Hello,

We sell toddler toys online under our own brand. We would like you to design a light-up robot on a car base for children from two years. It needs two controls that a toddler can find without help. One makes it drive forward and back, the other starts lights and sounds. Neither should need more than 15 N, wherever on it the hand lands. The head, arms and body should turn by hand and stay where they are put.

We plan 60,000 a year. It is a low-priced toy, so cost matters a great deal.

It has to stay within 180 mm high, 150 mm wide and 145 mm long in every pose, and weigh no more than 400 g with cells. It should drive at 0.15 to 0.3 m/s on hard floors and thin rugs. Children will also push it along while it is trying to drive, and that must not break it.

We already buy AAA cells for other toys, so please use three of them (4.5 V). Parents change them with a screwdriver, and nothing small may come loose when they do. We ship with the cells fitted. The toy must stay silent in the parcel and arrive with fresh cells.

Most of our returns are toys that arrive broken, or that shed a piece in the first week. Ours travels in a thin box, so it must survive falls of 850 mm onto a hard floor. It must pass EN 71-1 for under-threes: 110 N pressed on it, 90 N pulling and 0.34 N m twisting on anything a child can grip, with no small part released. The colours must not chip or wear off when it is chewed.

Please tell us openly where you are unsure.

Regards,
Product manager, toys

---

**What a two-year-old does to it**

The driving loads are small and the abuse loads are large. A toy of about 3.4 N needs perhaps 0.5 N to roll on a rug. The same toy must take 110 N on its head and 90 N on a hand. So I size the motor for the first and nearly everything else for the second.

Colour that may not chip rules out paint on the visible parts. Each colour becomes its own moulding, dyed through: green and white ABS, orange strips, tinted polycarbonate where light passes. At 60,000 a year injection moulding pays for its tools. It asks for even walls, about 2 mm on the large shells, and for draft away from each parting line.

Small pieces are held by shape where possible. The eye rings, eye centres, backpack nozzles and orange strips all go in from behind, up to a flange, so a pull seats them harder. Solvent only has to resist a push. The eye rings are also clamped from behind by a white reflector, which keeps the two lamps' light apart.

**Layout**

The heavy things go low: gearbox in front, three cells side by side in the middle, a pair of small idler wheels at the tail. The base is about 136 mm wide and 120 mm long, and the crown stands at 160 mm. With the waist turned and an arm level, one hand reaches past the bumper and the length grows to about 127 mm.

I consider driving the arms from the motor through a linkage. A child's 0.34 N m would then go back into the gears, and the arms would not stay where they are put. Friction joints with moulded stops do what the brief asks with fewer pieces.

**Driving, and being pushed**

A size 130 motor gives about 0.7 mN m at 6,800 rpm on 4.5 V. On 30 mm wheels I need about 140 rpm, so the reduction is 48:1. Two equal stages would need a last gear of about 69 teeth on a 10-tooth pinion. At module 0.5 that is 34.5 mm across, on an axle 15 mm above the floor, so it would hit the floor. Three stages of 10:40, 10:40 and 13:39 fit. The axle gets 0.7 × 48 × 0.7 = 23.5 mN m, against 0.5 N × 15 mm = 7.5 mN m for the rug. At that torque the speed is 142 rpm × 94 mm = 0.22 m/s.

Gears alternate between acetal and nylon, in an acetal case; the two compound gears run on 2 mm steel pins. When the toy is forced along, V-shaped teeth between the axle gear and its hub ride out against a 7 N spring. With friction at 0.2 that is 7 N × 1.2 × 4.3 mm, about 37 mN m, and I allow 42. The motor then gives about half its stall torque.

The axle is 3 mm C45 steel. With 110 N on the head, 36/61 of it reaches the front axle, or about 32 N per wheel, 7 mm outside the middle of its bearing. The axle bows about 0.15 mm. A 2 mm axle is five times softer, and left free it would bow nearly 0.8 mm, which pulls a module 0.5 mesh most of the way apart.

The motor sits in a cup of the gear case, and two hooks snap 1 mm over its end cap. I estimate that they hold 100 N, which is 600 g on a 17 g motor. A drop test has to confirm that.

**A head that is also a button**

The head is an easy target for a small hand, so it works the drive. It slides 2 mm on an acetal stem and presses a silicone contact dome. Spring and dome need 3.4 + 1.5 = 4.9 N on the axis. The hard case is a hand on the head's front corner, about 51 mm off the axis, where the stem wants to jam. If the sleeve ended at the torso's roof it would be 17 mm long and would lock at 17 / (2 × 0.2) = 43 mm. I let it reach up into the head instead, which makes it 33 mm. The corner then needs 4.9 / (1 − 2 × 0.2 × 51 / 33), or 13 N. After 2 mm the chin lands on the torso, so the 110 N goes past spring and dome.

The chest lens is the second button. It travels 1 mm on two posts, works another dome, and bottoms in its pocket. A faceted diffuser behind it spreads a green lamp.

**Waist and shoulders**

The torso is two shells that close round every bearing: a flanged acetal spigot at the waist, the neck's sleeve, and the arms' 12 mm journals. The arms need no separate retainers, and four 2.6 × 16 screws hold the shells together.

At the waist a 3 mm foam ring is squeezed to 2.1 mm, for an estimated 0.05 N m of friction. Stops at 16 degrees each way protect the wires. At each shoulder a greased O-ring gives an estimated 30 mN m, and an 8 g arm needs only 2 to 3.

The hardest load on a shoulder's stop is 90 N upward on a hand. At 41.5 mm it puts 3.7 N m on the arm's stop tongue, about 310 N at its tip. That is about 27 MPa where the 3.5 mm thick tongue leaves its flange, in ABS that yields near 40 MPa.

**Cells, boards and wires**

The door hooks in with two tabs and closes with an M2.5 screw into a brass insert. A washer on the screw's waisted shank keeps it in the door. A slide switch under the base turns on a transistor that feeds the electronics, so the toy can travel switched off. A resettable fuse and a polarity guard stand ahead of it.

The main board and a 28 mm loudspeaker stay in the base. Six thin wires rise through the waist spigot and three go on through the neck. Both leads have plugs at each end that pass the bores. No two sockets on the main board take the same plug, so a wrong connection is unlikely at assembly.

**Putting it together**

Gearbox, arms, head and face are built as separate groups. The torso front takes its lens from outside, then lies face down and receives diffuser, boards, spigot, arms and head; the rear closes it and the backpack snaps on. The base body takes its orange strips from inside, then the torso is screwed to it from below. The chassis takes contacts, idlers, main board and gearbox, then the side panels, which the body traps. Four screws from underneath close the toy. Parents open only the cell door.

**Check against the brief**

- Size: met, about 160 high, 136 wide and 127 mm long in the worst pose, against 180, 150 and 145.
- Mass: not shown. I estimate 300 to 350 g against 400 g; to be summed from the model and weighed.
- Speed: not shown on hard floors. It is 0.22 m/s at rated torque, but unloaded up to 12,500 × 4.5 / 6 / 48 = 195 rpm, or 0.31 m/s, against 0.15 to 0.3. The motor's bridge must cap it. Thin rugs are to be tested: the torque is there, but the gear case hangs only 2.4 mm above the floor and may drag.
- Two controls: the motor's bridge can drive both ways; finding them is to be tried with two-year-olds.
- Control force: missed at the chest lens's lower tip and upper corners by calculation, otherwise to be tested. The head takes 13 N at its front corners by calculation, and would pass the 15 N limit if friction rose above about 0.22. The chest lens takes about 1.5 to 3 N near its middle. Its lower tip is 18 mm below the guide posts and its upper corners are 24 mm to the side of its middle, but in their 5 mm sleeves the posts lock at 5 / (2 × 0.2) = 12.5 mm. The lens must instead tilt freely onto three domes, one near its lower tip and one behind each post, and travel more than 1 mm: as it tilts about its far edge, 35 mm from an upper corner and 23.5 mm from the post, 1 mm at the corner moves that dome only 23.5 / 35 = 0.67 mm of the 0.7 mm it needs. All three together take 3 × 1.5 = 4.5 N, which is to be tested.
- Poses that hold: to be tested, since foam and O-ring friction vary, and the head is held only by the rubbing of its stem and spring. With the waist straight, a lowered hand meets the fender at 38 degrees, before its own stop at 46.
- Pushed while driving: the clutch limits the last gear's teeth to 4.3 N, about 8 MPa at their roots, where nylon yields near 40; its slip torque is to be tested.
- EN 71-1: to be tested. The arm's stop works at about two thirds of yield, but at 35 of 40 MPa if the pull is at the hand's far edge, 54 mm out, so its tongue must be thicker. In open grooves the orange strips would have only glue to hold them, and a child could choke on a loose one. So they go in from behind, up to a flange 1 mm wide on each side. Over two edges 35 mm long and 1.2 mm thick, 90 N is about 1 MPa of shear. That costs a slide in the body's tool. The backpack's four hooks, with 0.5 mm barbs, must still be worked out for 90 N.
- Falls of 850 mm: to be tested, with the motor's hooks first. They let go if the toy stops within 850 / 600 = 1.4 mm, so a rib must back the motor.
- Cell change: met, with a screwdriver and a captive screw: the washer's tongues spring over its 2.5 mm thread and close on its 1.8 mm waist.
- Shipping with cells: silent if packed switched off; fresh cells are not shown until the transistor's leakage is worked out. Contact force is an estimated 0.9 N on the shortest cells, which is low, so the fingers must press harder.
- Colour: met, as it goes right through the plastic.
- Cost: not costed; I need quotes before release. The number of separate colour mouldings is what I pay for having no paint.

One more weak spot: the blue eye lamps need about 3 V, so they fade on tired cells until a step-up converter is added.

I have yet to draw the arm's thicker stop tongue, the rib behind the motor, the firmer contact fingers and the lens's longer travel onto three domes; the model below still has a single dome. The heads of the lens's screws sit where the two upper domes must go, and the chest board ends 4.5 mm above the posts, where a dome's pegs need about 6 mm. I would not release it for tooling until all of this is solved.

design.py (build123d, millimetres) builds the pieces and their assembly, and ends with product, the parts list, where each made piece names the folder of its shop programs. Its other words: bodies: what moves as one, the first standing still; joins: how the copies of a body hold; joints: a tree, each at 0 in the pose drawn; holds_by: the pair that keeps a setting, or hand, or load; stops: copies that meet at the end of a range; couples: gears, screws, belts and cables; rolls: how it runs on the floor; springs: their two ends; cables: drawn only; order: each copy with the way it comes from, and how far; show: about six seconds of the product at work; along: threaded on before the wire is fixed; bends: pressed aside as the other moves; yearly: how many are made in a year; spec: the ratings, loads, sizes and flows of such a product; turn: leaves its place by turning; drives: what moves each axis. Part 1 of 4:

FILE: design.py
"""Toddler's light-up robot on a car base: moulded shells, one geared motor, three AAA cells. It looks toward -y; its left is +x."""

import math
from functools import cache

from build123d import *


WALL, THIN = 2, 1.6  # shells; inner walls and ribs
DRAFT, PIN_DRAFT, LONG_DRAFT = 1, 0.7, 0.6
PLAY = 0.15  # between mouldings that only locate each other
FAR = 200
# Thread-forming screws: diameter, pilot, clearance hole, boss, well for the head
LARGE_SCREW, LARGE_PILOT, LARGE_HOLE, LARGE_BOSS, LARGE_WELL = 2.6, 2, 2.8, 5.2, 5.4
SMALL_SCREW, SMALL_PILOT, SMALL_HOLE, SMALL_BOSS, SMALL_WELL = 2.2, 1.7, 2.4, 4.4, 4.6
TOWER, SEAT = 7.8, 1.8  # a screw tower's top, and the floor under the head
BOARD, BOARD_R, LEAD_HOLE, PEG_HOLE, LAMP_PITCH = 1.2, 0.6, 0.9, 1.2, 2.54
# JST headers: pitch, length beyond the pins, width, height, offset of the body, height with the plug, hole
SERIES = {"XH": (2.5, 4.9, 5.75, 7, 0.53, 9.8, 1), "PH": (2, 3.9, 4.5, 6, 0.55, 8.3, 0.8), "ZH": (1.5, 3, 3.5, 4.5, 0.45, 5.6, 0.75)}
SOCKET_FLOOR = 1.5

# Base
UNDERSIDE, FLOOR, SKIRT, TAIL_SEAM, DECK = 5, 7, 8, 33.4, 62
RIDGE_R, PAN_SIZES = 3, (0.99, 0.95, 0.915)  # the floor pan's top, its underside and its hollow, as shares of the skirt's plan
PANEL_TOP = [(-35.8, 13), (-34.6, 29), (-29.5, 42.5), (-19.5, 50), (-7, 52.5), (3.5, 50), (14, 43), (25, 36.5), (36.3, TAIL_SEAM)]  # y, z
PANEL_BOTTOM = [PANEL_TOP[0], (-25, 12.6), (-9, 12.8), (5.5, 14.3), (17, 18.5), (27, 26), PANEL_TOP[-1]]
PANEL_FLANGE, PANEL_DEPTH = 2, 3.4
PANEL_RIBS_LOW, PANEL_RIBS_HIGH = (-30, -20, -10, -1, 10, 20, 29), (-23, -14, 0, 10, 20, 33)  # y
VALLEY = [(46, -30), (46, 16), (42, 30), (33, 46), (20, 54), (0, 57)]  # inside this plan the body hangs below its seam
HUB_Y, HUB_Z, HUB_R, HUB_SLOTS, HUB_TURN = -6.5, 32, 15.5, 6, 33
HUB_SLOT = [(4.3, 0), (4.7, 0.6), (8, 1.1), (11, 1.3), (12.3, 0)]
FACE_EDGE = [(0, 16.5), (17, 16.8), (30.5, 21), (36.5, 26.5), (38.8, 31.5)]  # x, z: the bumper's upper edge
CHEEK_EDGE = [(38.8, 31.5), (38.7, 39), (37.5, 47), (33, 55), (27, 60)]
BUMPER_PROUD, CHEEK_SUNK = 0.7, 0.8
NOSE, NOSE_GROOVES = [(12, 15), (9.5, 21), (7, 24.5)], (-4.2, 0, 4.2)
STRIP_X, STRIP_W, STRIP_SUNK = 52.3, 3, 0.8
STRIP_SEAT, STRIP_T, STRIP_FLANGE = 3.4, 1.2, 1  # the flange's seat under the ridge, its thickness, and its width on each side
STRIP_LINE = [(-48.3, 10), (-47.7, 19), (-46.6, 28), (-44.6, 37), (-42.3, 43), (-39.9, 47)]  # the ridge: y, z
GILLS = [(52.6, 9.5), (51.4, 13.7)]
PLINTH_SEAM_X = 25
BACK_PANEL = [(27, 63), (26.5, 52), (24, 44), (18, 40.5), (0, 40)]
BASE_SCREWS = [(side * x, y, z) for x, y, z in ((54, -28.5, 43), (40.5, 28, 34)) for side in (1, -1)]  # z: where tower and boss meet

# Drive
AXLE_D, AXLE_L, AXLE_Y, WHEEL_D, WHEEL_W, TRACK, RIM_D = 3, 88, -25, 30, 8, 80, 25
AXLE_Z = WHEEL_D / 2
AXLE_BORE, PRESSED, TYRE_STRETCH = AXLE_D + 0.15, AXLE_D - 0.02, 0.28  # every pressed bore sits on a knurl
PIN_D = 2  # gear pins, idler axle and motor shaft
PIN_SEAT, GEAR_BORE, RUNNING = PIN_D + 0.05, PIN_D + 0.12, PIN_D + 0.2
IDLER_Y, IDLER_D, IDLER_W, IDLER_X, IDLER_AXLE_L = 36, 16, 5, 12, 36
IDLER_Z, IDLER_SCREW, CLAMP_Z = IDLER_D / 2, 4.6, 12.5
MODULE, SHIFT, BACKLASH = 0.5, 0.4, 0.1  # contact ratio 1.47 and 1.56, and over 1.1 with all the bearings' play
PINION_TEETH, WHEEL_TEETH, LAST_PINION_TEETH, AXLE_TEETH = 10, 40, 13, 39  # 4 x 4 x 3 = 48 : 1
STAGE_ANGLES = (90, 30, -10)  # from the axle to the second pin, on to the first, on to the motor
PINION_X, FIRST_X, SECOND_X, AXLE_GEAR_X = (8.5, 13.4), (5, 10, 13), (-1.2, 6, 9), (-1, 2.5)
PIN_X, PIN_L, PIN_PAD = -3.8, 20, 3.4
CASE_X, CASE_WALL, CASE_END, HORN_END, HORN_D = -2.5, 1.4, 14, 34.5, 6.4
MOTOR_X, MOTOR_CUP, MOTOR_FLAT = CASE_END + 1.5, 10, 0.5  # the shaft's flat, from its axis
CASE_SCREWS = [(-36.8, 21.2), (-3.2, 42.3)]  # y, z
WING_X, WING_Y, WING_T = 27.5, 6.6, 2
CLUTCH_TEETH, CLUTCH_TOOTH, CLUTCH_D, SLEEVE_D, CLUTCH_SPRING_L, COLLAR_L = 8, 0.9, 11, 5.6, 8, 3
CLUTCH_SPRING_D, CLUTCH_WIRE, CLUTCH_FLANGE = 7.4, 0.7, 2.6
MOTOR_D, MOTOR_FLATS, MOTOR_L, MOTOR_CAP, MOTOR_TABS, MOTOR_SHAFT, MOTOR_BOSS, MOTOR_BOSS_H = 20.1, 15.1, 25, 5, 3, 9, 6.1, 1.6  # size 130
MOTOR_TAB_Y, MOTOR_HOOK_W, MOTOR_HOOK_T, MOTOR_BARB, MOTOR_BARB_L = 6.6, 4, 2.6, 1.6, 4.5
AXLE_WEB = (4.3, 7.3)  # radii

# Cell bay for three IEC LR03 cells
CELL_D, CELL_L, CELL_PITCH, BAY_Y, CELL_Z = 10.3, 44.3, 11.6, 7, 12.2
BAY_X, BAY_W, BAY_ROOF, BAY_WALL = 24.3, 17.2, 17.6, 1.2
BAY_TOP = BAY_ROOF + THIN
DOOR_X, DOOR_W, DOOR_SLIDE, DOOR_LUG_R, DOOR_SCREW = 26, 18.8, 2.3, 10, (31, 10)
DOOR_TABS = [(4, 5.5), (20.5, 2.5)]  # y, half width
DOOR_SEAT, DOOR_BOSS, DOOR_ROOF, INSERT_Z, INSERT_D, INSERT_L, KEEPER_D, KEEPER_T = 7.2, 8.4, 10.4, 13.5, 3.5, 4, 5, 0.5
DOOR_SCREW_D, DOOR_SCREW_L, DOOR_THREAD, DOOR_WAIST = 2.5, 10, 3.5, 1.8  # out of its insert, the screw drops until its thread rests on the keeper
SCREW_WAY = DOOR_BOSS + KEEPER_T + DOOR_THREAD + 0.3  # it then slides with the door under this level
CONTACT_T, CONTACT_W, CONTACT_LEAN, CONTACT_TIP, CONTACT_TIP_TURN, CONTACT_R, CONTACT_SCREW_X = 0.3, 6, 8, 2.5, 35, 0.9, 30.5
CONTACT_Z, CONTACT_TAG_X = BAY_TOP + 0.6, 35  # the foot stands clear of the roof, and springs with its finger
CONTACT_FREE = 6  # degrees, 0.8 at the knee: 0.9 to 3.6 N on cells of 43.5 to 44.5
LINK_CONTACT = ((-CELL_PITCH / 2, CELL_PITCH / 2), CONTACT_SCREW_X + 3, [(CONTACT_SCREW_X, SMALL_HOLE)])  # fingers, end of the foot, holes
POLE_CONTACT = ((0,), CONTACT_TAG_X + 2, [(CONTACT_SCREW_X, SMALL_HOLE), (CONTACT_TAG_X, 1.2)])
LINKS = [(1, BAY_Y - CELL_PITCH / 2), (-1, BAY_Y + CELL_PITCH / 2)]  # end of the bay, y
POLES = [(1, BAY_Y + CELL_PITCH), (-1, BAY_Y - CELL_PITCH)]

# Main board, power switch and speaker
MAIN_X, MAIN_Y, MAIN_Z, MAIN_L, MAIN_W = -27, 6, 25, 42, 30
MAIN_HOLES = [(-17.5, -11.5), (17.5, 11.5)]
MAIN_SOCKETS = {"cells": (-7, -10.5, "XH", 2), "motor": (13, -11, "PH", 2), "speaker": (3, -11, "ZH", 2), "body": (3, 11, "PH", 6)}  # x, y, series, ways: no plug fits another's socket
SWITCH_AT, SWITCH_L, SWITCH_W, SWITCH_H, SWITCH_TRAVEL, LEVER = (-13, 1), 11.6, 4, 5, 2.5, (2.5, 2, 4)
CAP_W, CAP_L, CAP_SPARE = 7, 14, 0.8  # the slot's spare length at each end
SPEAKER_X, SPEAKER_D, SPEAKER_H, SPEAKER_RIM, SPEAKER_EAR = 56, 28, 5, 1.1, 18
SPEAKER_TURN, SPEAKER_TAG, SPEAKER_SOLDER = 125, 8.9, 3.9

# Torso
TORSO_BOTTOM, TORSO_TOP, BOSS_ENTRY = DECK + 0.4, 105, 1.5
WAIST_D, WAIST_STOP_R, WAIST_SCREW_X, WAIST_RANGE = 24, 19.5, 8.6, 16
WAIST_PAD, WAIST_FLANGE_Z = 65.15, (65.4, 68)
WAIST_RING, WAIST_RING_T, WAIST_RING_Z = (27.6, 33.8), 3, 60.3  # soft foam, squeezed by 30 %: about 5 N and 0.05 N m
STOP_PIN, WAIST_EAR = 4, 8
SHOULDER_Z, SOCKET_X, SOCKET_D, SOCKET_LEAN, ROOT_D = 95.5, 31.8, 19.4, 10, 15.6
SHOULDER_WALL, JOURNAL_D, JOURNAL_BORE, JOURNAL_FILLET = (25.4, 29.8), 12, 7, 0.5
SHOULDER_RING, SHOULDER_RING_X, SHOULDER_SQUEEZE = 1.5, 27.7, 0.18  # greased: about 0.03 N m
TONGUE_X, TONGUE_D, TONGUE_L, TONGUE_TIP = (21.7, 25.2), 14.8, 12, 5  # the flange on the journal, drawn out into the arm's stop
ARM_UP, ARM_DOWN, LEFT_ARM, RIGHT_ARM = -12, 46, 27, 24  # below the level
ARM_SWING = (ARM_DOWN - ARM_UP) / 2
TORSO_SCREWS, TORSO_SEAT = [(side * x, z) for x, z in ((15, 99.5), (29, 71.5)) for side in (1, -1)], 9.5
HIP_R, HIP_Z, COLLAR_X = 24, 54, 14
LENS = [(23.8, 92), (21.7, 84.5), (17.3, 75.5), (12.8, 69.3), (8, 66.7), (0, 66.2)]
LENS_PROUD, LENS_T, LENS_TRAVEL = 1, 1.6, 1
POCKET = LENS_T - LENS_PROUD + LENS_TRAVEL
LENS_POSTS, POST_D, LENS_PILOT = [(15.5, 84), (-15.5, 84)], 4.4, 1.9  # PC takes a wider pilot than ABS
DIFFUSER_Z, DIFFUSER_R, DIFFUSER_FRONT, DIFFUSER_Y, FACET = 77.5, 11.4, -31, -25.5, 2.2
CHEST_BOARD_Y, CHEST_BOARD, CHEST_SCREWS = -18.6, (21, 67.5, 88.5), [(18, 71), (-18, 71)]
CHEST_LAMP_Z, CHEST_DOME_Z, CHEST_SOCKETS = 74.5, 83, {"waist": (-9.8, 76.2, "PH", 6), "neck": (13, 76, "ZH", 3)}
DOME_D, DOME_H, DOME_PEG, DOME_TRAVEL = 8, 4.5, 5.3, 0.7
DOME_STROKE = DOME_TRAVEL + 0.4  # head and chest button press on past the contact before they meet their stops
NECK_BOARD_Z, NECK_BOARD_END, NECK_TAB_X, NECK_TAB_W, TAB_SLOT = 79.3, 9, 8.5, 3, (4.2, 1.4)
NECK_D, NECK_FLANGE_D, NECK_SCREW_X, NECK_STOP_R, NECK_PRESS, NECK_RANGE, HEAD_TURN = 16, 21, 5, 15.5, 2, 35, 8
STEM_FOOT = NECK_BOARD_Z + BOARD + DOME_H + NECK_PRESS - DOME_STROKE
GUIDE_Z, GUIDE_D, GUIDE_KEY = (STEM_FOOT + WALL, 121), 19.4, (2, 12)  # 33 long, so that a press on the head's rim does not jam the stem
SHELF_Z, COLLAR_Z, NECK_SPRING_D, NECK_WIRE, NECK_SPRING_L = 91.5, (101.3, 102.85), 18, 0.9, 10

# Backpack
PACK_SIDE, PACK_FOOT, PACK_SUNK, PACK_WALL, PACK_BARB, PACK_CORNER, PACK_EDGE = 23, 66, 0.4, 1.3, 0.5, 2.2, 1.2
PACK_SEAT = [(0, 99.5), (4, 102.6), (17, 102.6), (21, 100), (PACK_SIDE, 96.5), (PACK_SIDE, 87), (31, 80.5), (33.3, 67.5), (25, 67.3), (22, PACK_FOOT), (6, PACK_FOOT), (2.5, 68.5), (2.5, 72), (0, 73)]
PACK_HOLES, PACK_HOLE = [(0, 97.5), (25.7, 80.8), (-25.7, 80.8)], 2.4
PACK_SLOTS = [((PACK_SIDE - 3.2, PACK_SIDE), (88, 96), 13), ((9, 17.5), (PACK_FOOT, PACK_FOOT + 3), 32)]  # x, z, and the y of the ledge that its hook snaps behind
PACK_END, NOZZLE_X, NOZZLE_Z, NOZZLE, NOZZLE_PROUD = [(41, 66.3), (49, 77.5)], 12.5, 72.3, (12, 6), 3.5  # the slanted end of the lobes: y, z

# Arms
ARM_WALL, ARM_ROOT, ARM_L, ARM_SCREW_Y, ARM_SEAT_X, ELBOW_Y = 1.5, 30, 41.5, -17, 44.4, -20.5
HAND_X, ELBOW_NOTCH = 48, (2.6, 4.4)
ARM_PEG, ARM_PLATE = 2.5, 2.8  # the hand's peg, and the plate that carries the journal
HAND = [(42, 0), (42, 1.2), (41, 2), (41, 3), (41, 8), (41, 11), (43.5, 12.3), (HAND_X, 12.6), (52.5, 12.3), (54.6, 10), (54.8, 8.2), (55, 7.6), (56.2, 7.2), (56.3, 5), (56.3, 2.6), (55.2, 1.6), (55, 0)]  # x, radius
HAND_ROOM = [(43.4, 0), (43.4, 9.6), (44.6, 10.6), (HAND_X, 11), (51.4, 10.5), (53.2, 8.6), (53.5, 0)]

# Head
CHIN, HEAD_SEAM, FACE_AXIS_Y, FACE_EDGE_R, EAR_LEAN = 107, 124, 125, 2, 0.16
CUP_Z, CUP_D = GUIDE_Z[1] + NECK_SPRING_L, 20.2  # the chin's cup over guide and spring
STEM_TOP, NECK_WAY_Y = CUP_Z + 1.2, -3.4
FACE_ARCH = [(37.8, HEAD_SEAM), (36.5, 129.5), (33, 137.5), (27, 143), (18, 145.8), (8, 147.6), (0, 148.2)]
FACE_CORNER, FACE_SUNK, FACE_T, FACE_FLANGE, FACE_DEPTH = (36.2, 119.7), 0.2, 1.7, 1.1, 3.3
EYES = {"large": (-14.8, 137.6, 15.8, 9.4, 4), "small": (19.8, 132.3, 10.2, 5.1, 3)}  # x, z, radius of ring and centre, depth of the dish
EYE_SEAT, EYE_BACK, EYE_FLANGE, EYE_CONE, EYE_RIM = 5.4, 6.7, 2.3, 13, 0.25  # each ring goes in from behind, up to its flange
MOUTH, MOUTH_Z, MOUTH_SUNK = [(14, -39), (8, -34.6)], 115.6, 0.9  # in plan
EYE_BOARD_Y, EYE_SCREWS, REFLECTOR_SCREWS = -17, [(5, 124), (6.5, 143)], [(-32, 125), (33, 125)]
REFLECTOR = [(-35, 122), (-2, 120.5), (12, 120.5), (36, 122), (36, 127), (10, 146.8), (-4, 146.8), (-35, 127)]  # the plate that joins its tubes
EYE_BOARD, EYE_SOCKET = [(-20, 120.5), (23.4, 120.5), (23.4, 138), (12, 146.5), (-20, 146.5)], (-4, 140, "ZH", 3)
HEAD_SCREWS, HEAD_SCREW_Z, FACE_RIBS = [(side * x, y) for x, y in ((25, -6), (15, 19)) for side in (1, -1)], 132, (-27, 12, 31)

# Control cages of the sculpted skins. Each line is one rib of the left half, as (x, y, z); the right half is its mirror image.
HULL = [  # fenders, side panels, tail rim and bowl: ribs from nose to tail, each from the floor upward
    [(0, -51.5, 2), (0, -52, 8), (0, -51.5, 14), (0, -50.5, 28.5), (0, -46, 44), (0, -35.5, 58.5), (0, -23, 69.5), (0, -14.5, 73), (0, -8, 73)],
    [(37.5, -50, 2), (37.5, -50.5, 8), (37.5, -50, 14), (38, -49, 28.5), (38, -45, 44.5), (38, -33.5, 58.5), (36, -21, 69.5), (26, -13.5, 72.5), (12, -8, 73)],
    [(56, -48.5, 2), (56, -49, 8), (56, -48.5, 14), (56, -47.5, 29), (55.5, -43.5, 45), (54.5, -32, 57.5), (50, -18.5, 66.5), (37.5, -11.5, 71), (18, -6, 72)],
    [(67.5, -40, 2), (68.5, -41, 8), (68, -40.5, 14), (67, -39, 29), (65.5, -34, 43.5), (61, -25, 56.5), (52.5, -14, 66.5), (40.5, -8, 70), (21, -3, 70.5)],
    [(63, -21, 2), (68, -21, 8), (69, -21, 15), (67.5, -19.5, 28.5), (65.5, -17, 43.5), (61.5, -10.5, 56.5), (52.5, -4.5, 67), (40.5, -2, 69.5), (22, 1, 68.5)],
    [(53, 0, 2), (62, 1.5, 8), (65.5, 2, 16.5), (64.5, 2, 29), (62, 3, 42.5), (58, 5, 55.5), (50.5, 7.5, 64), (39, 7, 65), (21, 6, 66)],
    [(42, 14.5, 2), (51, 16, 9), (56, 17.5, 20), (56.5, 18, 30), (55, 18.5, 39), (52, 19, 47), (46, 20, 53), (34.5, 17, 56), (19, 12, 63)],
    [(32, 26, 2), (39, 28.5, 10), (45, 31.5, 21), (49.5, 34.5, 31), (49, 34, 37.5), (46, 33, 42.5), (40, 31, 45), (30.5, 25.5, 47.5), (16, 17, 60.5)],
    [(23.5, 35.5, 2), (29, 40, 10), (34.5, 45.5, 21), (39, 50, 30.5), (38.5, 49.5, 36.5), (36.5, 47, 42), (31.5, 42.5, 43), (24.5, 34.5, 45.5), (12, 21, 58.5)],
    [(13, 43, 2), (15.5, 49, 10), (18.5, 55.5, 21), (21, 60.5, 30.5), (21, 60, 36.5), (19.5, 57, 42), (17.5, 51.5, 43.5), (14, 40.5, 46), (7, 24, 57)],
    [(0, 44, 2), (0, 50, 10), (0, 57, 21), (0, 63, 30.5), (0, 62.5, 36.5), (0, 59.5, 42.5), (0, 54, 43.5), (0, 42, 46), (0, 25, 56.5)],
]
WELL = [  # the hollow between the fenders; it meets the hull along their ridge
    [(0, -41, -12), (0, -50, -10), (0, -62.5, -9), (0, -77.5, -4), (0, -92.5, 29.5), (0, -98.5, 90)],
    [(27.5, -35.5, -12), (35.5, -41, -7), (46, -45, -7), (57.5, -48.5, -7), (76, -63, 20), (85.5, -84, 90)],
    [(27.5, -30, -12), (36, -41, 10), (45, -45.5, 13), (56, -49.5, 14), (73, -59, 35), (93, -68.5, 90)],
    [(26.5, -24.5, -12), (33.5, -36, 26.5), (42.5, -41.5, 34.5), (54.5, -47.5, 35), (70.5, -54, 49.5), (96.5, -50.5, 90)],
    [(25, -18, -12), (28, -29, 42), (36, -33, 52.5), (54, -36.5, 54.5), (67.5, -38.5, 65), (93.5, -33.5, 90)],
    [(23.5, -10, -12), (26, -16, 46), (35.5, -17, 56), (53, -15, 67.5), (63.5, -14.5, 77), (82, -13, 90)],
    [(22.5, 0, -12), (26.5, 2, 41), (36.5, 3.5, 50.5), (51, 7, 65), (59, 9, 75.5), (70.5, 9.5, 90)],
    [(20, 10, -12), (26.5, 17, 31), (36.5, 21, 40.5), (47, 23, 50), (54.5, 27.5, 63), (64.5, 31.5, 90)],
    [(17.5, 18.5, -12), (24.5, 29.5, 29), (32.5, 37.5, 36.5), (37.5, 43, 46), (45, 49, 57.5), (54.5, 57, 90)],
    [(10, 22, -12), (15.5, 39, 29), (19.5, 51, 35.5), (21.5, 56.5, 44), (26.5, 64, 55), (31.5, 74, 90)],
    [(0, 23, -12), (0, 40, 29), (0, 53, 35.5), (0, 59, 44), (0, 67, 55), (0, 79.5, 90)],
]
BONNET = [  # the car's face with its two brows
    [(0, -58, 2), (0, -59, 8), (0, -58, 14), (0, -54, 24), (0, -49.5, 36), (0, -45.5, 46.5), (0, -42.5, 49.5), (0, -34, 50.5), (0, -20, 54)],
    [(8, -57.5, 2), (8, -58.5, 8), (8, -57.5, 14), (8, -53.5, 24), (8, -49.5, 36), (8, -45.5, 46.5), (8.5, -42.5, 49.5), (7.5, -34, 50.5), (5, -20, 54)],
    [(15, -56.5, 2), (15, -57.5, 8), (15, -56.5, 14), (15, -52.5, 24), (15, -49, 37), (15, -45.5, 49.5), (15, -42, 55), (14, -33, 55.5), (9, -19, 54)],
    [(23, -54.5, 2), (23, -55.5, 8), (23, -54.5, 14), (23, -51, 24), (23, -47.5, 38), (23, -44.5, 52), (23, -40, 58), (21, -31, 58), (13, -17, 54)],
    [(32, -51.5, 2), (32, -52.5, 8), (32, -51.5, 14), (32, -49, 24), (32, -45.5, 38), (31.5, -42, 50.5), (30.5, -37, 56), (27.5, -28, 57), (17, -15, 54)],
    [(41.5, -48, 2), (42, -49, 8), (41.5, -48, 14), (41.5, -46.5, 24), (41.5, -43, 37.5), (40, -38.5, 49), (37.5, -32, 54.5), (32, -24, 56), (20, -12, 54)],
    [(51, -42, 2), (52, -43, 8), (51.5, -42.5, 14), (51, -40.5, 24.5), (49, -36.5, 37.5), (45, -30, 47), (40, -24, 52), (34, -18, 54), (22, -8, 54)],
    [(51, -25, 2), (52, -25, 8), (51.5, -25, 14), (50.5, -23.5, 24), (48, -20.5, 35), (44, -16, 43), (38, -12, 47), (31, -9, 50), (21, -4, 54)],
    [(36, 0, 2), (36, 1, 8), (36, 1, 14), (35, 1, 24), (34, 1, 35), (31, 1, 43), (28, 1, 48), (23, 1, 51), (14, 0, 54)],
    [(0, 7, 2), (0, 7, 8), (0, 7, 14), (0, 7, 24), (0, 7, 36), (0, 6, 45), (0, 5, 50), (0, 4, 52), (0, 2, 54)],
]
PLINTH = [  # the tower that carries the torso
    [(0, -39, 1), (0, -39.5, 14), (0, -39, 35), (0, -38, 50), (0, -37.5, 64)],
    [(17, -38, 1), (17, -38.5, 14), (17, -38, 35), (17, -37.5, 50), (16.5, -37, 64)],
    [(32, -30, 1), (32.5, -30.5, 14), (32, -30, 35), (31, -29.5, 50), (30.5, -29, 64)],
    [(40, -13, 1), (40.5, -13, 14), (40, -13, 35), (38.5, -13, 50), (37, -13, 64)],
    [(39, 2, 1), (41, 2, 14), (40.5, 2, 35), (39, 1, 50), (37.5, 0, 64)],
    [(33, 15, 1), (38.5, 18.5, 14), (38, 17.5, 35), (37.5, 15, 50), (36.5, 13, 64)],
    [(24, 26, 1), (32, 38, 14), (31.5, 36.5, 35), (31, 33, 50), (30, 28, 64)],
    [(14, 36, 1), (17.5, 50.5, 14), (17, 48, 35), (16.5, 44, 50), (16, 37.5, 64)],
    [(0, 37, 1), (0, 52, 14), (0, 49.5, 35), (0, 45.5, 50), (0, 39, 64)],
]
TORSO = [
    [(0, -39, 60), (0, -38.5, 67), (0, -36.5, 79), (0, -33, 91), (0, -26, 101), (0, -19, 106), (0, -13, 109)],
    [(17, -38.5, 60), (17, -38, 67), (15.5, -35.5, 79), (15, -32, 91), (13, -25, 101), (10, -18, 106), (7, -12, 109)],
    [(31.5, -30.5, 60), (31.5, -30, 67), (29.5, -26.5, 79), (26, -23, 91), (22.5, -18, 101), (19, -14, 106), (14, -9, 109)],
    [(37.5, -13, 60), (37.5, -13, 67), (35.5, -12, 79), (31, -11, 91), (27.5, -9, 101), (24, -7, 106), (19, -5, 109)],
    [(39, 0, 60), (39, 0, 67), (37, 0, 79), (32.5, 0, 91), (29, 0, 101), (25.5, 0, 106), (20, 0, 109)],
    [(37.5, 13, 60), (37.5, 13, 67), (35.5, 12, 79), (31, 11, 91), (27.5, 9, 101), (24, 7, 106), (19, 5, 109)],
    [(31.5, 29.5, 60), (31, 29, 67), (28.5, 27.5, 79), (24.5, 23.5, 91), (21, 17.5, 101), (18, 14, 106), (14, 9, 109)],
    [(17, 38.5, 60), (16.5, 38, 67), (15, 35, 79), (13, 28.5, 91), (10.5, 22, 101), (9, 17.5, 106), (7, 12, 109)],
    [(0, 40.5, 60), (0, 40, 67), (0, 37.5, 79), (0, 30.5, 91), (0, 24.5, 101), (0, 19, 106), (0, 13, 109)],
]
BROW = [  # the pad over the chest lens
    [(0, -34, 90), (0, -34, 96), (0, -32.5, 101.5), (0, -27, 104.5), (0, -17, 103.5)],
    [(11, -33, 90), (11, -33, 96), (11, -31.5, 101.5), (10, -26, 104.5), (6, -16.5, 103.5)],
    [(22.5, -27.5, 90), (22.5, -27.5, 96), (21.5, -26, 101), (17.5, -22, 104), (10, -15, 103.5)],
    [(24, -15, 90), (24, -15, 96), (22.5, -14, 100), (18, -13, 102.5), (11, -11, 103.5)],
    [(14, -3, 90), (14, -3, 96), (13, -3, 100), (11, -4, 102), (7, -7, 103.5)],
    [(0, -2, 90), (0, -2, 96), (0, -2, 100), (0, -3, 102), (0, -6, 103.5)],
]
PACK = [  # two lobes and their wings; the torso and the outline of the seat trim them
    [(0, 0, 61), (0, 0, 75), (0, 0, 87), (0, 0, 97), (0, 0, 103), (0, 0, 107)],
    [(36, 0, 61), (36, 0, 75), (33, 0, 87), (30, 0, 97), (27, 0, 103), (25, 0, 107)],
    [(39, 19, 61), (38.5, 18, 75), (35, 14, 87), (31, 10, 97), (28, 8, 103), (26, 6, 107)],
    [(32, 30, 61), (31.5, 30, 75), (29, 25, 87), (27, 19, 97), (25, 14.5, 103), (23, 11, 107)],
    [(25, 36, 61), (24.5, 36.5, 75), (24, 31, 87), (23, 24.5, 97), (22, 19, 103), (20, 14, 107)],
    [(20.5, 50, 61), (20.5, 50, 75), (19.5, 44, 87), (18, 34.5, 97), (17, 25, 103), (16, 17, 107)],
    [(11.5, 54, 61), (11.5, 54, 75), (11, 48.5, 87), (10.5, 39, 97), (10, 28.5, 103), (10, 19, 107)],
    [(4, 51, 61), (4, 51, 75), (4, 45, 87), (4, 36.5, 97), (4, 27.5, 103), (4, 19, 107)],
    [(0, 46, 61), (0, 45, 75), (0, 39.5, 87), (0, 32, 97), (0, 25, 103), (0, 18, 107)],
]
HEAD = [  # ribs from chin to crown, each from the face to the back
    [(0, -45, 106), (0, -32, 106), (0, -14, 106), (0, 3, 106), (0, 18, 108.5), (0, 30, 115.5), (0, 36.5, 120), (0, 37.5, 121.5)],
    [(18, -45, 107), (18, -32, 107), (18, -14, 106.5), (16.5, 3, 106.5), (14.5, 18, 109.5), (12.5, 30, 116), (9, 36.5, 120.5), (4, 37.5, 121.5)],
    [(35, -45, 110), (35, -32, 110), (34.5, -14, 110), (32.5, 3, 110.5), (29, 18, 113), (25.5, 30, 117.5), (19, 36, 121), (8, 37.5, 121.5)],
    [(40.5, -45, 116), (40.5, -32, 116), (40, -14, 116), (38, 3, 116), (34, 18, 118), (30.5, 30, 120), (23, 35.5, 122), (10, 37.5, 122.5)],
    [(41.5, -45, 124), (41.5, -32, 124), (41, -14, 124), (39, 3, 124), (35, 18, 124), (31.5, 30, 124), (24, 35.5, 124), (11, 37.5, 124)],
    [(40.5, -45, 132), (40.5, -32, 132), (40, -14, 132), (38, 3, 132), (34, 18, 130), (30.5, 30, 128), (23, 35.5, 126), (10, 37.5, 125.5)],
    [(33, -45, 143), (33, -32, 144.5), (33.5, -14, 146), (32.5, 3, 146), (31, 18, 142), (28.5, 30, 135), (21, 35.5, 129), (8, 37.5, 126.5)],
    [(27, -45, 145.5), (27.5, -32, 148), (28, -14, 150.5), (27.5, 3, 150.5), (26.5, 18, 147), (24, 30, 138.5), (17, 36, 130.5), (6, 37.5, 127)],
    [(13, -45, 149.5), (13.5, -32, 152), (13.5, -14, 154.5), (14, 3, 155), (13, 18, 150), (12, 30, 140.5), (8.5, 36.5, 131.5), (3, 37.5, 127)],
    [(0, -45, 151), (0, -32, 153), (0, -14, 155.5), (0, 3, 156), (0, 18, 151), (0, 30, 141), (0, 36.5, 132), (0, 37.5, 127)],
]
BULGE = [(-45, 19.5), (-32, 22), (-14, 23), (3, 19), (18, 4), (30, 0), (36.5, 0), (37.5, 0)]  # over the large eye: y, radius about that eye
FACE = [(-16, 104.5), (-30, 107.5), (-37, 112.5), (-39.5, 117.5), (-39.5, 124), (-39.5, 130.5), (-37, 146), (-30, 168)]  # profile of chin and face: y, z
EAR = [  # z, x and y of the middle, half thickness, half length
    (114.5, 33, -2, 3, 10), (116, 35, -2, 7, 17), (119, 36, -2, 8.5, 21.5), (124, 36, -2, 9.5, 23), (129, 36, -2, 8.5, 21.5), (135, 34, -2, 8.5, 17.5),
    (139.5, 31.5, -2, 7.5, 10.5), (143, 30, -2, 7.5, 10.2), (147, 28, -2, 6.5, 9), (148.5, 26.5, -2, 3, 4)]
ARM = [  # from the shoulder to the hand: x, y, half thickness, half height
    (28, 0.1, 7.8, 7.8), (33.5, -0.2, 7.8, 7.8), (40, -3.5, 7.2, 7.8), (45.5, -12, 6.2, 7.6), (HAND_X, -23, 5.6, 7.2), (HAND_X, -31, 5.4, 7), (HAND_X, -39, 5.4, 7)]


def blend(cage, steps=3, closed=False):
    """Points on the cubic B-spline of a row of control points; it never overshoots them, so draft in the cage is draft on the skin."""
    ends = [cage[-1], *cage, *cage[:2]] if closed else [[2 * a - b for a, b in zip(cage[0], cage[1])], *cage, [2 * a - b for a, b in zip(cage[-1], cage[-2])], cage[-1]]
    points = []
    for k in range(len(cage) * steps if closed else (len(cage) - 1) * steps + 1):
        i, t = k // steps, k % steps / steps
        weights = ((1 - t) ** 3, 3 * t**3 - 6 * t * t + 4, -3 * t**3 + 3 * t * t + 3 * t + 1, t**3)
        points.append(tuple(sum(w * v for w, v in zip(weights, column)) / 6 for column in zip(*ends[i:i + 4])))
    return points


def sections(cage, around=3, along=3):
    """Closed sections round a cage and its mirror image."""
    ribs = [blend(rib, along) for rib in cage]
    ribs += [[(-x, y, z) for x, y, z in rib] for rib in ribs[-2:0:-1]]
    return [[Vector(p) for p in blend(ring, around, closed=True)] for ring in zip(*ribs)]


def sculpt(rings, depth=0):
    """The solid lofted through closed sections; with depth, its skin lies that much further in."""
    middle = [sum(ring, Vector()) / len(ring) for ring in rings]
    turning = [sum(((a - m).cross(b - m) for a, b in zip(ring, ring[1:] + ring[:1])), Vector()).normalized() for ring, m in zip(rings, middle)]
    half, last, wires = len(rings) // 2, len(rings) - 1, []
    hand = math.copysign(1, turning[half].dot(middle[half + 1] - middle[half - 1]))
    for i, ring in enumerate(rings):
        before, after = rings[max(i - 1, 0)], rings[min(i + 1, last)]
        points = [p - (ring[(j + 1) % len(ring)] - ring[j - 1]).cross(after[j] - before[j]).normalized() * hand * depth for j, p in enumerate(ring)]
        if i in (0, last):  # the ends are flat
            centre = sum(points, Vector()) / len(points)
            points = [p - turning[i] * (p - centre).dot(turning[i]) for p in points]
        wires.append(Wire([Edge.make_spline(points, periodic=True, parameters=list(range(len(points) + 1)))]))
    return Solid.make_loft(wires)


def shifted(points, depth):
    """A flat curve, moved to its right."""
    pairs = [(points[max(i - 1, 0)], points[min(i + 1, len(points) - 1)]) for i in range(len(points))]
    return [(u + depth * (b[1] - a[1]) / math.dist(a, b), v - depth * (b[0] - a[0]) / math.dist(a, b)) for (u, v), (a, b) in zip(points, pairs)]


def flipped(points):
    """The other half of a symmetric outline, in the order that continues it."""
    return [(-u, v) for u, v in points[::-1] if u]


def outline(*runs, grow=0):
    """A flat face. Each run is a corner, or a list of points that a smooth curve passes through; lines join the runs."""
    runs = [run if isinstance(run, list) else [run] for run in runs]
    edges = []
    for run, following in zip(runs, runs[1:] + runs[:1]):
        if len(run) > 1:
            edges.append(Edge.make_spline([Vector(p) for p in run]))
        if math.dist(run[-1], following[0]) > 1e-6:
            edges.append(Edge.make_line(run[-1], following[0]))
    if grow:
        edges = [edge if edge.geom_type in (GeomType.LINE, GeomType.CIRCLE) else Edge.make_spline([edge @ (k / 24) for k in range(25)]) for edge in Wire(edges).offset_2d(grow).edges()]
    return Face(Wire(edges))


def disc(u, v, r):
    return Face(Wire.make_circle(r, Plane((u, v, 0))))


def prism(face, axis, start, end, draft=0):
    """A flat face drawn out along an axis, widening by its draft; it is drawn in y and z, x and z, or x and y."""
    plane = {"x": Plane.YZ.offset(start), "y": Plane.XZ.offset(-start), "z": Plane.XY.offset(start)}[axis]
    way, face = Vector(*(end - start if a == axis else 0 for a in "xyz")), plane * face
    if not draft:
        return Solid.extrude(face, way)
    middle = face.center()
    wider = scale(face.outer_wire(), 1 + way.length * slope(draft) / face.outer_wire().distance_to(middle), about=middle, mode=Mode.PRIVATE)
    return Solid.make_loft([face.outer_wire(), Wire(wider.edges()).moved(Location(way))], ruled=True)


def slot(u, v, length, width, turn=0):
    a, b = (length - width) / 2, width / 2
    ends = [Edge.make_three_point_arc((way * a, -way * b), (way * (a + b), 0), (way * a, way * b)) for way in (1, -1)]
    return Pos(u, v) * Rot(0, 0, turn) * Face(Wire([ends[0], Edge.make_line((a, b), (-a, b)), ends[1], Edge.make_line((-a, -b), (a, -b))]))


def block(x=(-FAR, FAR), y=(-FAR, FAR), z=(-FAR, FAR), root=None, draft=LONG_DRAFT):
    """A box between limits. With root ("-z", "+y", ...) it is a rib that thickens toward that side by its draft."""
    limits = [sorted(pair) for pair in (x, y, z)]
    if not root:
        return Solid.make_box(*(b - a for a, b in limits), Plane(tuple(a for a, b in limits)))
    k, way = "xyz".index(root[1]), 1 if root[0] == "+" else -1
    height = limits[k][1] - limits[k][0]
    wider = [(a - height * slope(draft), b + height * slope(draft)) for a, b in limits[:k] + limits[k + 1:]]
    corners = [[wider[0][i], wider[1][j]] for i, j in ((0, 0), (1, 0), (1, 1), (0, 1))]
    foot = Face(Wire.make_polygon([(*c[:k], limits[k][way > 0], *c[k:]) for c in corners]))
    up = Vector(*(-way * height if i == k else 0 for i in range(3)))
    return Solid.extrude_taper(foot if foot.normal_at().dot(up) > 0 else -foot, up, draft)


def rod(d, start, end, draft=0):
    """A round pin or hole, d across at its start, that widens toward its end by its draft."""
    way = Vector(end) - Vector(start)
    plane = Plane(start, z_dir=way)
    return Solid.make_cone(d / 2, d / 2 + way.length * slope(draft), way.length, plane) if draft else Solid.make_cylinder(d / 2, way.length, plane)


def cored(d, mouth, bottom):
    """A deep hole, d across halfway down, drafted toward its mouth."""
    return rod(d - math.dist(mouth, bottom) * slope(PIN_DRAFT), bottom, mouth, PIN_DRAFT)


def turned(face, plane=Plane.XY):
    """A profile in radius and height, revolved about the plane's normal."""
    return plane * Solid.revolve(Plane.XZ * face, 360, Axis.Z)


def slope(degrees):
    return math.tan(math.radians(degrees))


def polar(r, degrees):
    return r * math.cos(math.radians(degrees)), r * math.sin(math.radians(degrees))


def on_skin(solid, start, way):
    """Where a line from outside first meets a skin, and the skin's normal there."""
    return min(solid.find_intersection_points(Axis(start, way)), key=lambda hit: (hit[0] - Vector(start)).length)


def cut_to(solids, skin):
    """What lies of some bosses and ribs inside a skin."""
    return [part for solid in solids for part in (solid & skin).solids()]


# ---- Base ----

@cache
def hull(depth=0):
    return sculpt(sections(HULL), depth)


@cache
def bonnet(depth=0):
    return sculpt(sections(BONNET[::-1]), depth)


@cache
def plinth(depth=0):
    return sculpt(sections(PLINTH), depth)


@cache
def fenders(depth=0):
    return (hull(depth) - sculpt(sections(WELL), -depth)).solid()


def on_ridge(part):
    """The edges of a piece that lie on the fenders' ridge."""
    ridge = fenders().edges().sort_by(SortBy.LENGTH)[-1]
    points = [ridge @ (k / 200) for k in range(201)]
    near = [edge for edge in part.edges() if min((edge @ 0.5 - p).length for p in points) < 1.5]
    return [edge for edge in near if max(ridge.distance_to(edge @ t) for t in (0.2, 0.8)) < 0.01]


@cache
def base_room(depth=WALL):
    """The inside of the whole base, that far under its skin."""
    return fenders(depth) + (bonnet(depth + 0.1) + (plinth(depth) & block(z=(0, DECK - depth))))


def below_seam(edge):
    """All under the seam that runs along the skirt, one edge of the side panels and the tail."""
    side = outline((-FAR / 2, -FAR / 2), (-FAR / 2, SKIRT), (edge[0][0] - 0.3, SKIRT), edge, (FAR / 2, TAIL_SEAM), (FAR / 2, -FAR / 2))
    return prism(side, "x", -FAR / 2, FAR / 2) - prism(outline(*VALLEY, *flipped(VALLEY)), "z", TAIL_SEAM - 5, FAR)


def strip_line(depth):
    return shifted(STRIP_LINE, depth)


def strip_pad(side, depth, margin):
    """Thickens the wall round a front strip: all in front of the line that lies so deep under the ridge."""
    line = strip_line(depth)
    face = outline((line[0][0] - 0.1, 0), line, (line[-1][0] + 0.2, line[-1][1] + 12), (-FAR / 2, line[-1][1] + 12), (-FAR / 2, 0))
    return prism(face, "x", side * STRIP_X - STRIP_W / 2 - margin, side * STRIP_X + STRIP_W / 2 + margin)


def strip_window(side):
    """A front strip's way through the wall, which a slide forms, and the seat of its flange, open downward for the core."""
    x, half, line = side * STRIP_X, STRIP_W / 2 + STRIP_FLANGE + 0.1, strip_line(STRIP_SEAT)
    top = line[-1][1] + 0.3
    seat = outline((line[0][0] - 0.1, 0), (-34, 0), (-34, top), (line[-1][0], top), line[::-1])
    window = block((x - STRIP_W / 2, x + STRIP_W / 2), (-60, -33), (STRIP_LINE[0][1], STRIP_LINE[-1][1] - 0.25), "-y")
    return [window, prism(seat, "x", x - half, x + half)]


def make_front_strip():
    """It goes in from inside the body, up to its flange."""
    with BuildPart() as strip:
        for near, far, half in ((STRIP_SUNK, STRIP_SEAT + STRIP_T / 2, STRIP_W / 2 - 0.05), (STRIP_SEAT, STRIP_SEAT + STRIP_T, STRIP_W / 2 + STRIP_FLANGE)):
            with BuildSketch(Plane.YZ):
                add(outline(strip_line(near), strip_line(far)[::-1]))
                with Locations((0, STRIP_LINE[0][1] + PLAY)):
                    Rectangle(FAR, FAR, align=(Align.CENTER, Align.MAX), mode=Mode.SUBTRACT)
            extrude(amount=half, both=True)
    return strip.part


@cache
def car_face():
    """The bonnet with its bumper, sunken cheeks and grooved nose."""
    x, z = FACE_EDGE[-1]
    above_bumper = prism(outline(flipped(FACE_EDGE) + FACE_EDGE, (60, z + 2), (60, 70), (-60, 70), (-60, z + 2)), "y", -70, 20)
    face = prism(outline((-x, 10), (x, 10), CHEEK_EDGE, flipped(CHEEK_EDGE)), "y", -71, -10)
    nose = prism(outline(NOSE, flipped(NOSE)), "y", -72, -40)
    grooves = [block((u - 0.45, u + 0.45), (-73, -39), (FACE_EDGE[0][1] + 0.6, 30)) for u in NOSE_GROOVES]
    with BuildPart() as front:
        add(bonnet(CHEEK_SUNK))
        add(face & bonnet())
        add(bonnet(-BUMPER_PROUD) - (above_bumper - nose.cut(*grooves)))
    return front.part


def panel_inside(y, z):
    """How far out the back of a side panel's flange lies."""
    return on_skin(hull(PANEL_DEPTH), (FAR, y, z), (-1, 0, 0))[0].X


def edge_height(edge, y):
    return Edge.make_spline([Vector(p) for p in edge]).distance_to_with_closest_points(Edge.make_line((y, 0), (y, FAR)))[1].Y


def panel_ribs(edge, places, way):
    """Ribs behind the side panels' upper (1) or lower (-1) flanges, each with a lead-in."""
    rim, ribs = shifted(edge, -way * PANEL_FLANGE), []
    for y in places:
        z = edge_height(rim, y)
        x = min(panel_inside(y + dy, edge_height(rim, y + dy)) for dy in (-0.7, 0.7)) - PLAY
        tip, root = z - 3.5 * way, 70 if way > 0 else FLOOR - 0.5
        lead_in = prism(outline((x - 1.2, tip - way * 0.1), (x + 1, tip - way * 0.1), (x + 1, tip + way * 2.6)), "y", y - 2, y + 2)
        rib = block((x - 4.5, x), (y - 0.6, y + 0.6), (tip, root), "+z" if way > 0 else "-z") - lead_in
        ribs += [rib, mirror(rib, about=Plane.YZ, mode=Mode.PRIVATE)]
    return ribs


def waist_groove(grow=0):
    """The bed of the waist's foam ring in the deck, or a skin that far outside it."""
    inner, outer = WAIST_RING[0] / 2 - 0.1 - grow, WAIST_RING[1] / 2 + 0.2 + grow
    return turned(outline((inner, WAIST_RING_Z - grow), (outer, WAIST_RING_Z - grow), (outer, DECK + 1), (inner, DECK + 1)))


def make_base_body():
    back = prism(outline(BACK_PANEL + flipped(BACK_PANEL)), "y", 20, 60) - plinth(0.5)
    gills = [prism(slot(side * x, y, 5, 2.2), "z", 45, 70) for x, y in GILLS for side in (1, -1)]
    bosses = [rod(LARGE_BOSS, (x, y, z), (x, y, z + 22), DRAFT) for x, y, z in BASE_SCREWS]
    ribs = panel_ribs(PANEL_TOP, PANEL_RIBS_HIGH, 1)
    pads = [strip_pad(side, STRIP_SEAT + 0.2, 1.7) for side in (1, -1)]
    seams = [block((side * PLINTH_SEAM_X - 0.3, side * PLINTH_SEAM_X + 0.3), (-45, -20), (40, DECK + 1)) - plinth(0.3) for side in (1, -1)]
    with BuildPart() as body:
        add(car_face())
        add((plinth() & block(z=(0, DECK))).cut(back, *seams))
        add(fenders())
        add(base_room().cut(*bosses, *pads, *ribs, waist_groove(THIN)), mode=Mode.SUBTRACT)
        add(below_seam(PANEL_TOP).cut(*bosses, *ribs), mode=Mode.SUBTRACT)
        add([cored(LARGE_PILOT, (x, y, z), (x, y, z + (10 if y < 0 else 8))) for x, y, z in BASE_SCREWS], mode=Mode.SUBTRACT)
        with BuildSketch(Plane.XY.offset(DECK)):  # thrust ring that centres the waist spigot
            Circle(WAIST_D / 2 + 3)
            Circle(WAIST_D / 2 + 0.05, mode=Mode.SUBTRACT)
        extrude(amount=TORSO_BOTTOM - DECK)
        add(waist_groove(), mode=Mode.SUBTRACT)
        with BuildSketch(Plane.XY.offset(DECK)):  # wire way and screw holes
            SlotOverall(19, 10, rotation=90)
            with GridLocations(2 * WAIST_SCREW_X, 1, 2, 1):
                Circle(LARGE_HOLE / 2)
        extrude(amount=-2 * WALL, mode=Mode.SUBTRACT)
        fillet(on_ridge(body), RIDGE_R)
        add([gill - hull(1.5) for gill in cut_to(gills, hull(-0.7))])
        add(strip_window(1) + strip_window(-1), mode=Mode.SUBTRACT)
    return body.part


def lug_way(grow=0):
    """The plan of the recess in which the door's lug slides, or a line that far outside it."""
    width = 2 * (DOOR_LUG_R + grow)
    return slot(DOOR_X + DOOR_SLIDE / 2, DOOR_SCREW[1], width + DOOR_SLIDE, width)

def chassis_hollows():
    """What opens to the underside: screw wells, cell bay and the door's recess."""
    x, y = DOOR_SCREW
    wells = [rod(LARGE_WELL, (u, v, z - SEAT), (u, v, 0), DRAFT) for u, v, z in BASE_SCREWS]
    dividers = [block((-16, 16), (v - 0.55, v + 0.55), (BAY_ROOF - 3, BAY_ROOF + 1)) for v in (BAY_Y - CELL_PITCH / 2, BAY_Y + CELL_PITCH / 2)]
    bay = block((-BAY_X, BAY_X), (BAY_Y - BAY_W, BAY_Y + BAY_W), (0, BAY_ROOF), "-z").cut(*dividers)
    recess = block((-DOOR_X, DOOR_X + DOOR_SLIDE), (BAY_Y - DOOR_W, BAY_Y + DOOR_W), (0, UNDERSIDE + THIN))
    lug = prism(lug_way(), "z", 0, UNDERSIDE + THIN)
    ear = prism(slot(x + DOOR_SLIDE / 2, y, 8.4 + DOOR_SLIDE, 8.4), "z", 0, DOOR_BOSS)
    keeper = prism(slot(x + DOOR_SLIDE / 2, y, KEEPER_D + 0.4 + DOOR_SLIDE, KEEPER_D + 0.4), "z", 0, DOOR_BOSS + KEEPER_T + 0.2)
    tab_ways = [block((-DOOR_X - 0.2, -BAY_X + 1), (v - half - 0.2, v + half + 0.2), (0, FLOOR + 1.8)) for v, half in DOOR_TABS]
    screw_way = prism(slot(x + DOOR_SLIDE / 2, y, LARGE_HOLE + 0.2 + DOOR_SLIDE, LARGE_HOLE + 0.2), "z", SCREW_WAY, DOOR_BOSS, DRAFT)
    return [*wells, bay.fuse(recess, lug, ear, keeper, screw_way, *tab_ways).clean()]


@cache
def bowl():
    return (fenders() + (bonnet(-BUMPER_PROUD) + plinth())) & block(z=(SKIRT, TAIL_SEAM + 1))


def pan_plan(size, z):
    """The skirt's plan, drawn in toward its middle."""
    plan = bowl().faces().filter_by(Plane.XY).sort_by(Axis.Z)[0].outer_wire()
    return Wire(scale(plan, size, about=(0, -5, SKIRT), mode=Mode.PRIVATE).edges()).moved(Location((0, 0, z - SKIRT)))


def make_chassis():
    door_x, door_y = DOOR_SCREW
    switch_x, switch_y = MAIN_X + SWITCH_AT[0], MAIN_Y + SWITCH_AT[1]
    sunk = FLOOR - 0.5
    towers = [rod(TOWER, (x, y, z + 1), (x, y, sunk), DRAFT) for x, y, z in BASE_SCREWS]
    wing_posts = [(side * WING_X, AXLE_Y + way * WING_Y) for side in (1, -1) for way in (1, -1)]
    wing_z = AXLE_Z - WING_T / 2 - 0.05
    contact_posts = [(end * CONTACT_SCREW_X, y) for end, y in LINKS + POLES]
    board_posts = [(MAIN_X + x, MAIN_Y + y, sunk if x < 0 else BAY_TOP - 0.5) for x, y in MAIN_HOLES]
    idler_posts = [(0, IDLER_Y + way * IDLER_SCREW) for way in (1, -1)]
    with BuildPart() as chassis:
        add((bowl() - base_room()) & below_seam(PANEL_BOTTOM))
        add(Solid.make_loft([pan_plan(PAN_SIZES[0], SKIRT), pan_plan(PAN_SIZES[1], UNDERSIDE)], ruled=True))
        add(Solid.extrude(Face(pan_plan(PAN_SIZES[2], FLOOR)), (0, 0, SKIRT - FLOOR)), mode=Mode.SUBTRACT)
        add(cut_to(towers + panel_ribs(PANEL_BOTTOM, PANEL_RIBS_LOW, -1), hull(1.2)))
        # cell bay, door frame and the insert's boss
        add(block((-BAY_X - BAY_WALL, BAY_X + BAY_WALL), (BAY_Y - BAY_W - BAY_WALL, BAY_Y + BAY_W + BAY_WALL), (sunk, BAY_TOP), "-z"))
        add(block((-DOOR_X - THIN, CONTACT_SCREW_X + 3), (BAY_Y - DOOR_W - THIN, BAY_Y + DOOR_W + 1.2), (sunk, UNDERSIDE + 2 * THIN)))
        add(prism(lug_way(THIN), "z", sunk, UNDERSIDE + 2 * THIN))
        add(block((DOOR_X - 1, door_x + 8.2), (door_y - 7.5, door_y + 7.5), (sunk, DOOR_ROOF)))
        add(rod(2 * INSERT_D + 0.4, (door_x, door_y, INSERT_Z + INSERT_L), (door_x, door_y, DOOR_ROOF), DRAFT))
        add(prism(slot(door_x + DOOR_SLIDE, door_y, 6.4, 6), "z", SCREW_WAY + 1.4, DOOR_ROOF, DRAFT))
        add([rod(SMALL_BOSS + 0.6, (x, y, CONTACT_Z), (x, y, sunk), DRAFT) for x, y in contact_posts])
        add([block((x, math.copysign(BAY_X + THIN / 2, x)), (y - THIN / 2, y + THIN / 2), (sunk + 1, BAY_TOP), "-z") for x, y in contact_posts])
        # posts for gearbox, board and idler axle
        add([rod(LARGE_BOSS, (x, y, wing_z), (x, y, sunk), DRAFT) for x, y in wing_posts])
        add([rod(SMALL_BOSS, (x, y, MAIN_Z), (x, y, z), DRAFT) for x, y, z in board_posts])
        add([rod(2.6, (MAIN_X + x, MAIN_Y + y, MAIN_Z), (MAIN_X + x, MAIN_Y + y, z), DRAFT) for x, y, z in ((19, -5, BAY_TOP - 0.5), (-13, 13, sunk))])
        add([rod(SMALL_BOSS, (x, y, CLAMP_Z), (x, y, sunk), DRAFT) for x, y in idler_posts])
        add([block((side * (IDLER_X + IDLER_W / 2 + 0.5), side * (IDLER_AXLE_L / 2 + 1.6)), (IDLER_Y - 2.6, IDLER_Y + 2.6), (sunk, IDLER_Z + 1.6)) for side in (1, -1)])
        add(chassis_hollows(), mode=Mode.SUBTRACT)
        with BuildSketch(Plane.YZ):  # the idler axle's bed
            with Locations((IDLER_Y, IDLER_Z + 1)):
                SlotCenterToCenter(2, RUNNING, rotation=90)
        extrude(amount=IDLER_AXLE_L / 2 + 0.2, both=True, mode=Mode.SUBTRACT)
        with BuildSketch(Plane.XY.offset(UNDERSIDE - 1)):  # openings for wheels, gearbox and switch
            with Locations((0, AXLE_Y)), GridLocations(TRACK, 1, 2, 1):
                RectangleRounded(WHEEL_W + 2.4, 28, 1)
            with Locations(((CASE_X + CASE_END) / 2, AXLE_Y)):
                RectangleRounded(CASE_END - CASE_X + 2 * CASE_WALL + 1, 20.4, 0.5)
            with Locations((switch_x, switch_y)):
                RectangleRounded(4.6, 5.2 + SWITCH_TRAVEL + 2 * CAP_SPARE, 0.5)
        extrude(amount=FLOOR - UNDERSIDE + 1.1, mode=Mode.SUBTRACT)
        add([block((side * (IDLER_X - IDLER_W / 2 - 0.5), side * (IDLER_X + IDLER_W / 2 + 0.5)), (IDLER_Y - 8.5, IDLER_Y + 8.8), (0, 16)) for side in (1, -1)], mode=Mode.SUBTRACT)
        add([block((-DOOR_X - 3, -DOOR_X - 0.2), (y - half - 0.2, y + half + 0.2), (FLOOR, FLOOR + 2)) for y, half in DOOR_TABS], mode=Mode.SUBTRACT)
        with BuildSketch(Plane.XY.offset(BAY_ROOF)):  # windows for the contacts' fingers
            with Locations((0, BAY_Y)), GridLocations(2 * BAY_X - 3.2, CELL_PITCH, 2, 3):
                Rectangle(3.2, CONTACT_W + 0.6)
        extrude(amount=THIN, mode=Mode.SUBTRACT)
        add(rod(INSERT_D - 0.04, (door_x, door_y, INSERT_Z), (door_x, door_y, INSERT_Z + INSERT_L)), mode=Mode.SUBTRACT)  # for a knurled M2.5 heat-set insert
        add(rod(LARGE_HOLE, (door_x, door_y, SCREW_WAY), (door_x, door_y, INSERT_Z)), mode=Mode.SUBTRACT)
        for x, y, z in BASE_SCREWS:
            add([rod(LARGE_BOSS + 0.2, (x, y, z), (x, y, z + 2)), rod(LARGE_HOLE, (x, y, z - 2 * SEAT), (x, y, z + 1))], mode=Mode.SUBTRACT)
        add([cored(LARGE_PILOT, (x, y, wing_z), (x, y, FLOOR - 0.3)) for x, y in wing_posts], mode=Mode.SUBTRACT)
        add([cored(SMALL_PILOT, (x, y, CONTACT_Z), (x, y, CONTACT_Z - 10)) for x, y in contact_posts], mode=Mode.SUBTRACT)
        add([cored(SMALL_PILOT, (x, y, MAIN_Z), (x, y, max(z + 0.2, MAIN_Z - 14))) for x, y, z in board_posts], mode=Mode.SUBTRACT)
        add([cored(SMALL_PILOT, (x, y, CLAMP_Z), (x, y, FLOOR - 0.2)) for x, y in idler_posts], mode=Mode.SUBTRACT)
    return chassis.part


def panel_window(grow, near=40):
    return prism(outline(PANEL_TOP, PANEL_BOTTOM[::-1], grow=grow), "x", near, 80)


@cache
def hub_dish(depth=0):
    """All outside the dished false hub of the left panel, or outside a skin that far under it."""
    point, normal = on_skin(hull(), (FAR, HUB_Y, HUB_Z), (-1, 0, 0))
    profile = blend([(0, -0.7), (2.5, -0.7), (5, -1.3), (11, -3), (HUB_R - 1.2, -3.4), (HUB_R, -1.6), (HUB_R + 0.8, 1)], 2)
    profile = [(0, profile[0][1] - depth), *shifted(profile, depth)[1:]]
    return turned(outline(profile, (profile[-1][0], 5), (0, 5)), Plane(point, z_dir=normal))


def speaker_screws():
    return [(HUB_Y + dy, HUB_Z + dz) for dy, dz in (polar(SPEAKER_EAR, SPEAKER_TURN), polar(-SPEAKER_EAR, SPEAKER_TURN))]


def side_panel(speaker):
    petal = outline(HUB_SLOT, [(u, -v) for u, v in HUB_SLOT[::-1]])
    slots = [prism(Pos(HUB_Y, HUB_Z) * Rot(0, 0, HUB_TURN + k * 360 / HUB_SLOTS) * petal, "x", SPEAKER_X + 0.1, 80) for k in range(HUB_SLOTS)]
    back = (panel_window(-1.4) & hull(WALL - 0.2)) - hub_dish(WALL - 0.2)
    rim_x = SPEAKER_X - SPEAKER_RIM
    with BuildPart() as panel:
        add(panel_window(PANEL_FLANGE) & hull(WALL + PLAY))
        add(panel_window(-0.1, 41) & hull())
        add(hull(PANEL_DEPTH) - hub_dish(WALL - 0.2), mode=Mode.SUBTRACT)
        add(back, mode=Mode.SUBTRACT)
        if speaker:  # seat and screw bosses
            bore = rod(SPEAKER_D - 2, (75, HUB_Y, HUB_Z), (rim_x - 1, HUB_Y, HUB_Z), 1.5 * DRAFT)
            ring = rod(SPEAKER_D + 2.6, (rim_x, HUB_Y, HUB_Z), (75, HUB_Y, HUB_Z), 1.5 * DRAFT) - bore
            lugs = [prism(Pos(HUB_Y, HUB_Z) * slot(*polar(way * (SPEAKER_EAR - 1), SPEAKER_TURN), SMALL_BOSS + 2, SMALL_BOSS, SPEAKER_TURN), "x", rim_x, 75, DRAFT) - bore for way in (1, -1)]
            add(cut_to([ring, *lugs], hull(1)))
            add(rod(SPEAKER_D + 0.3, (rim_x, HUB_Y, HUB_Z), (SPEAKER_X, HUB_Y, HUB_Z)), mode=Mode.SUBTRACT)
            add([cored(SMALL_PILOT, (rim_x, y, z), on_skin(hull(WALL - 0.2), (FAR, y, z), (-1, 0, 0))[0]) for y, z in speaker_screws()], mode=Mode.SUBTRACT)
        add(hub_dish(), mode=Mode.SUBTRACT)
        add(slots, mode=Mode.SUBTRACT)
    return panel.part


def make_left_panel():
    return side_panel(speaker=True)


def make_right_panel():
    return mirror(side_panel(speaker=False), about=Plane.YZ)


def make_speaker_clamp():
    with BuildPart() as clamp:
        with BuildSketch():
            Circle(SPEAKER_D / 2 + 1.3)
            SlotCenterToCenter(2 * SPEAKER_EAR, SMALL_BOSS + 0.8)
            Circle(SPEAKER_D / 2 - 2, mode=Mode.SUBTRACT)
            with GridLocations(2 * SPEAKER_EAR, 1, 2, 1):
                Circle(SMALL_HOLE / 2, mode=Mode.SUBTRACT)
        extrude(amount=THIN)
    return clamp.part
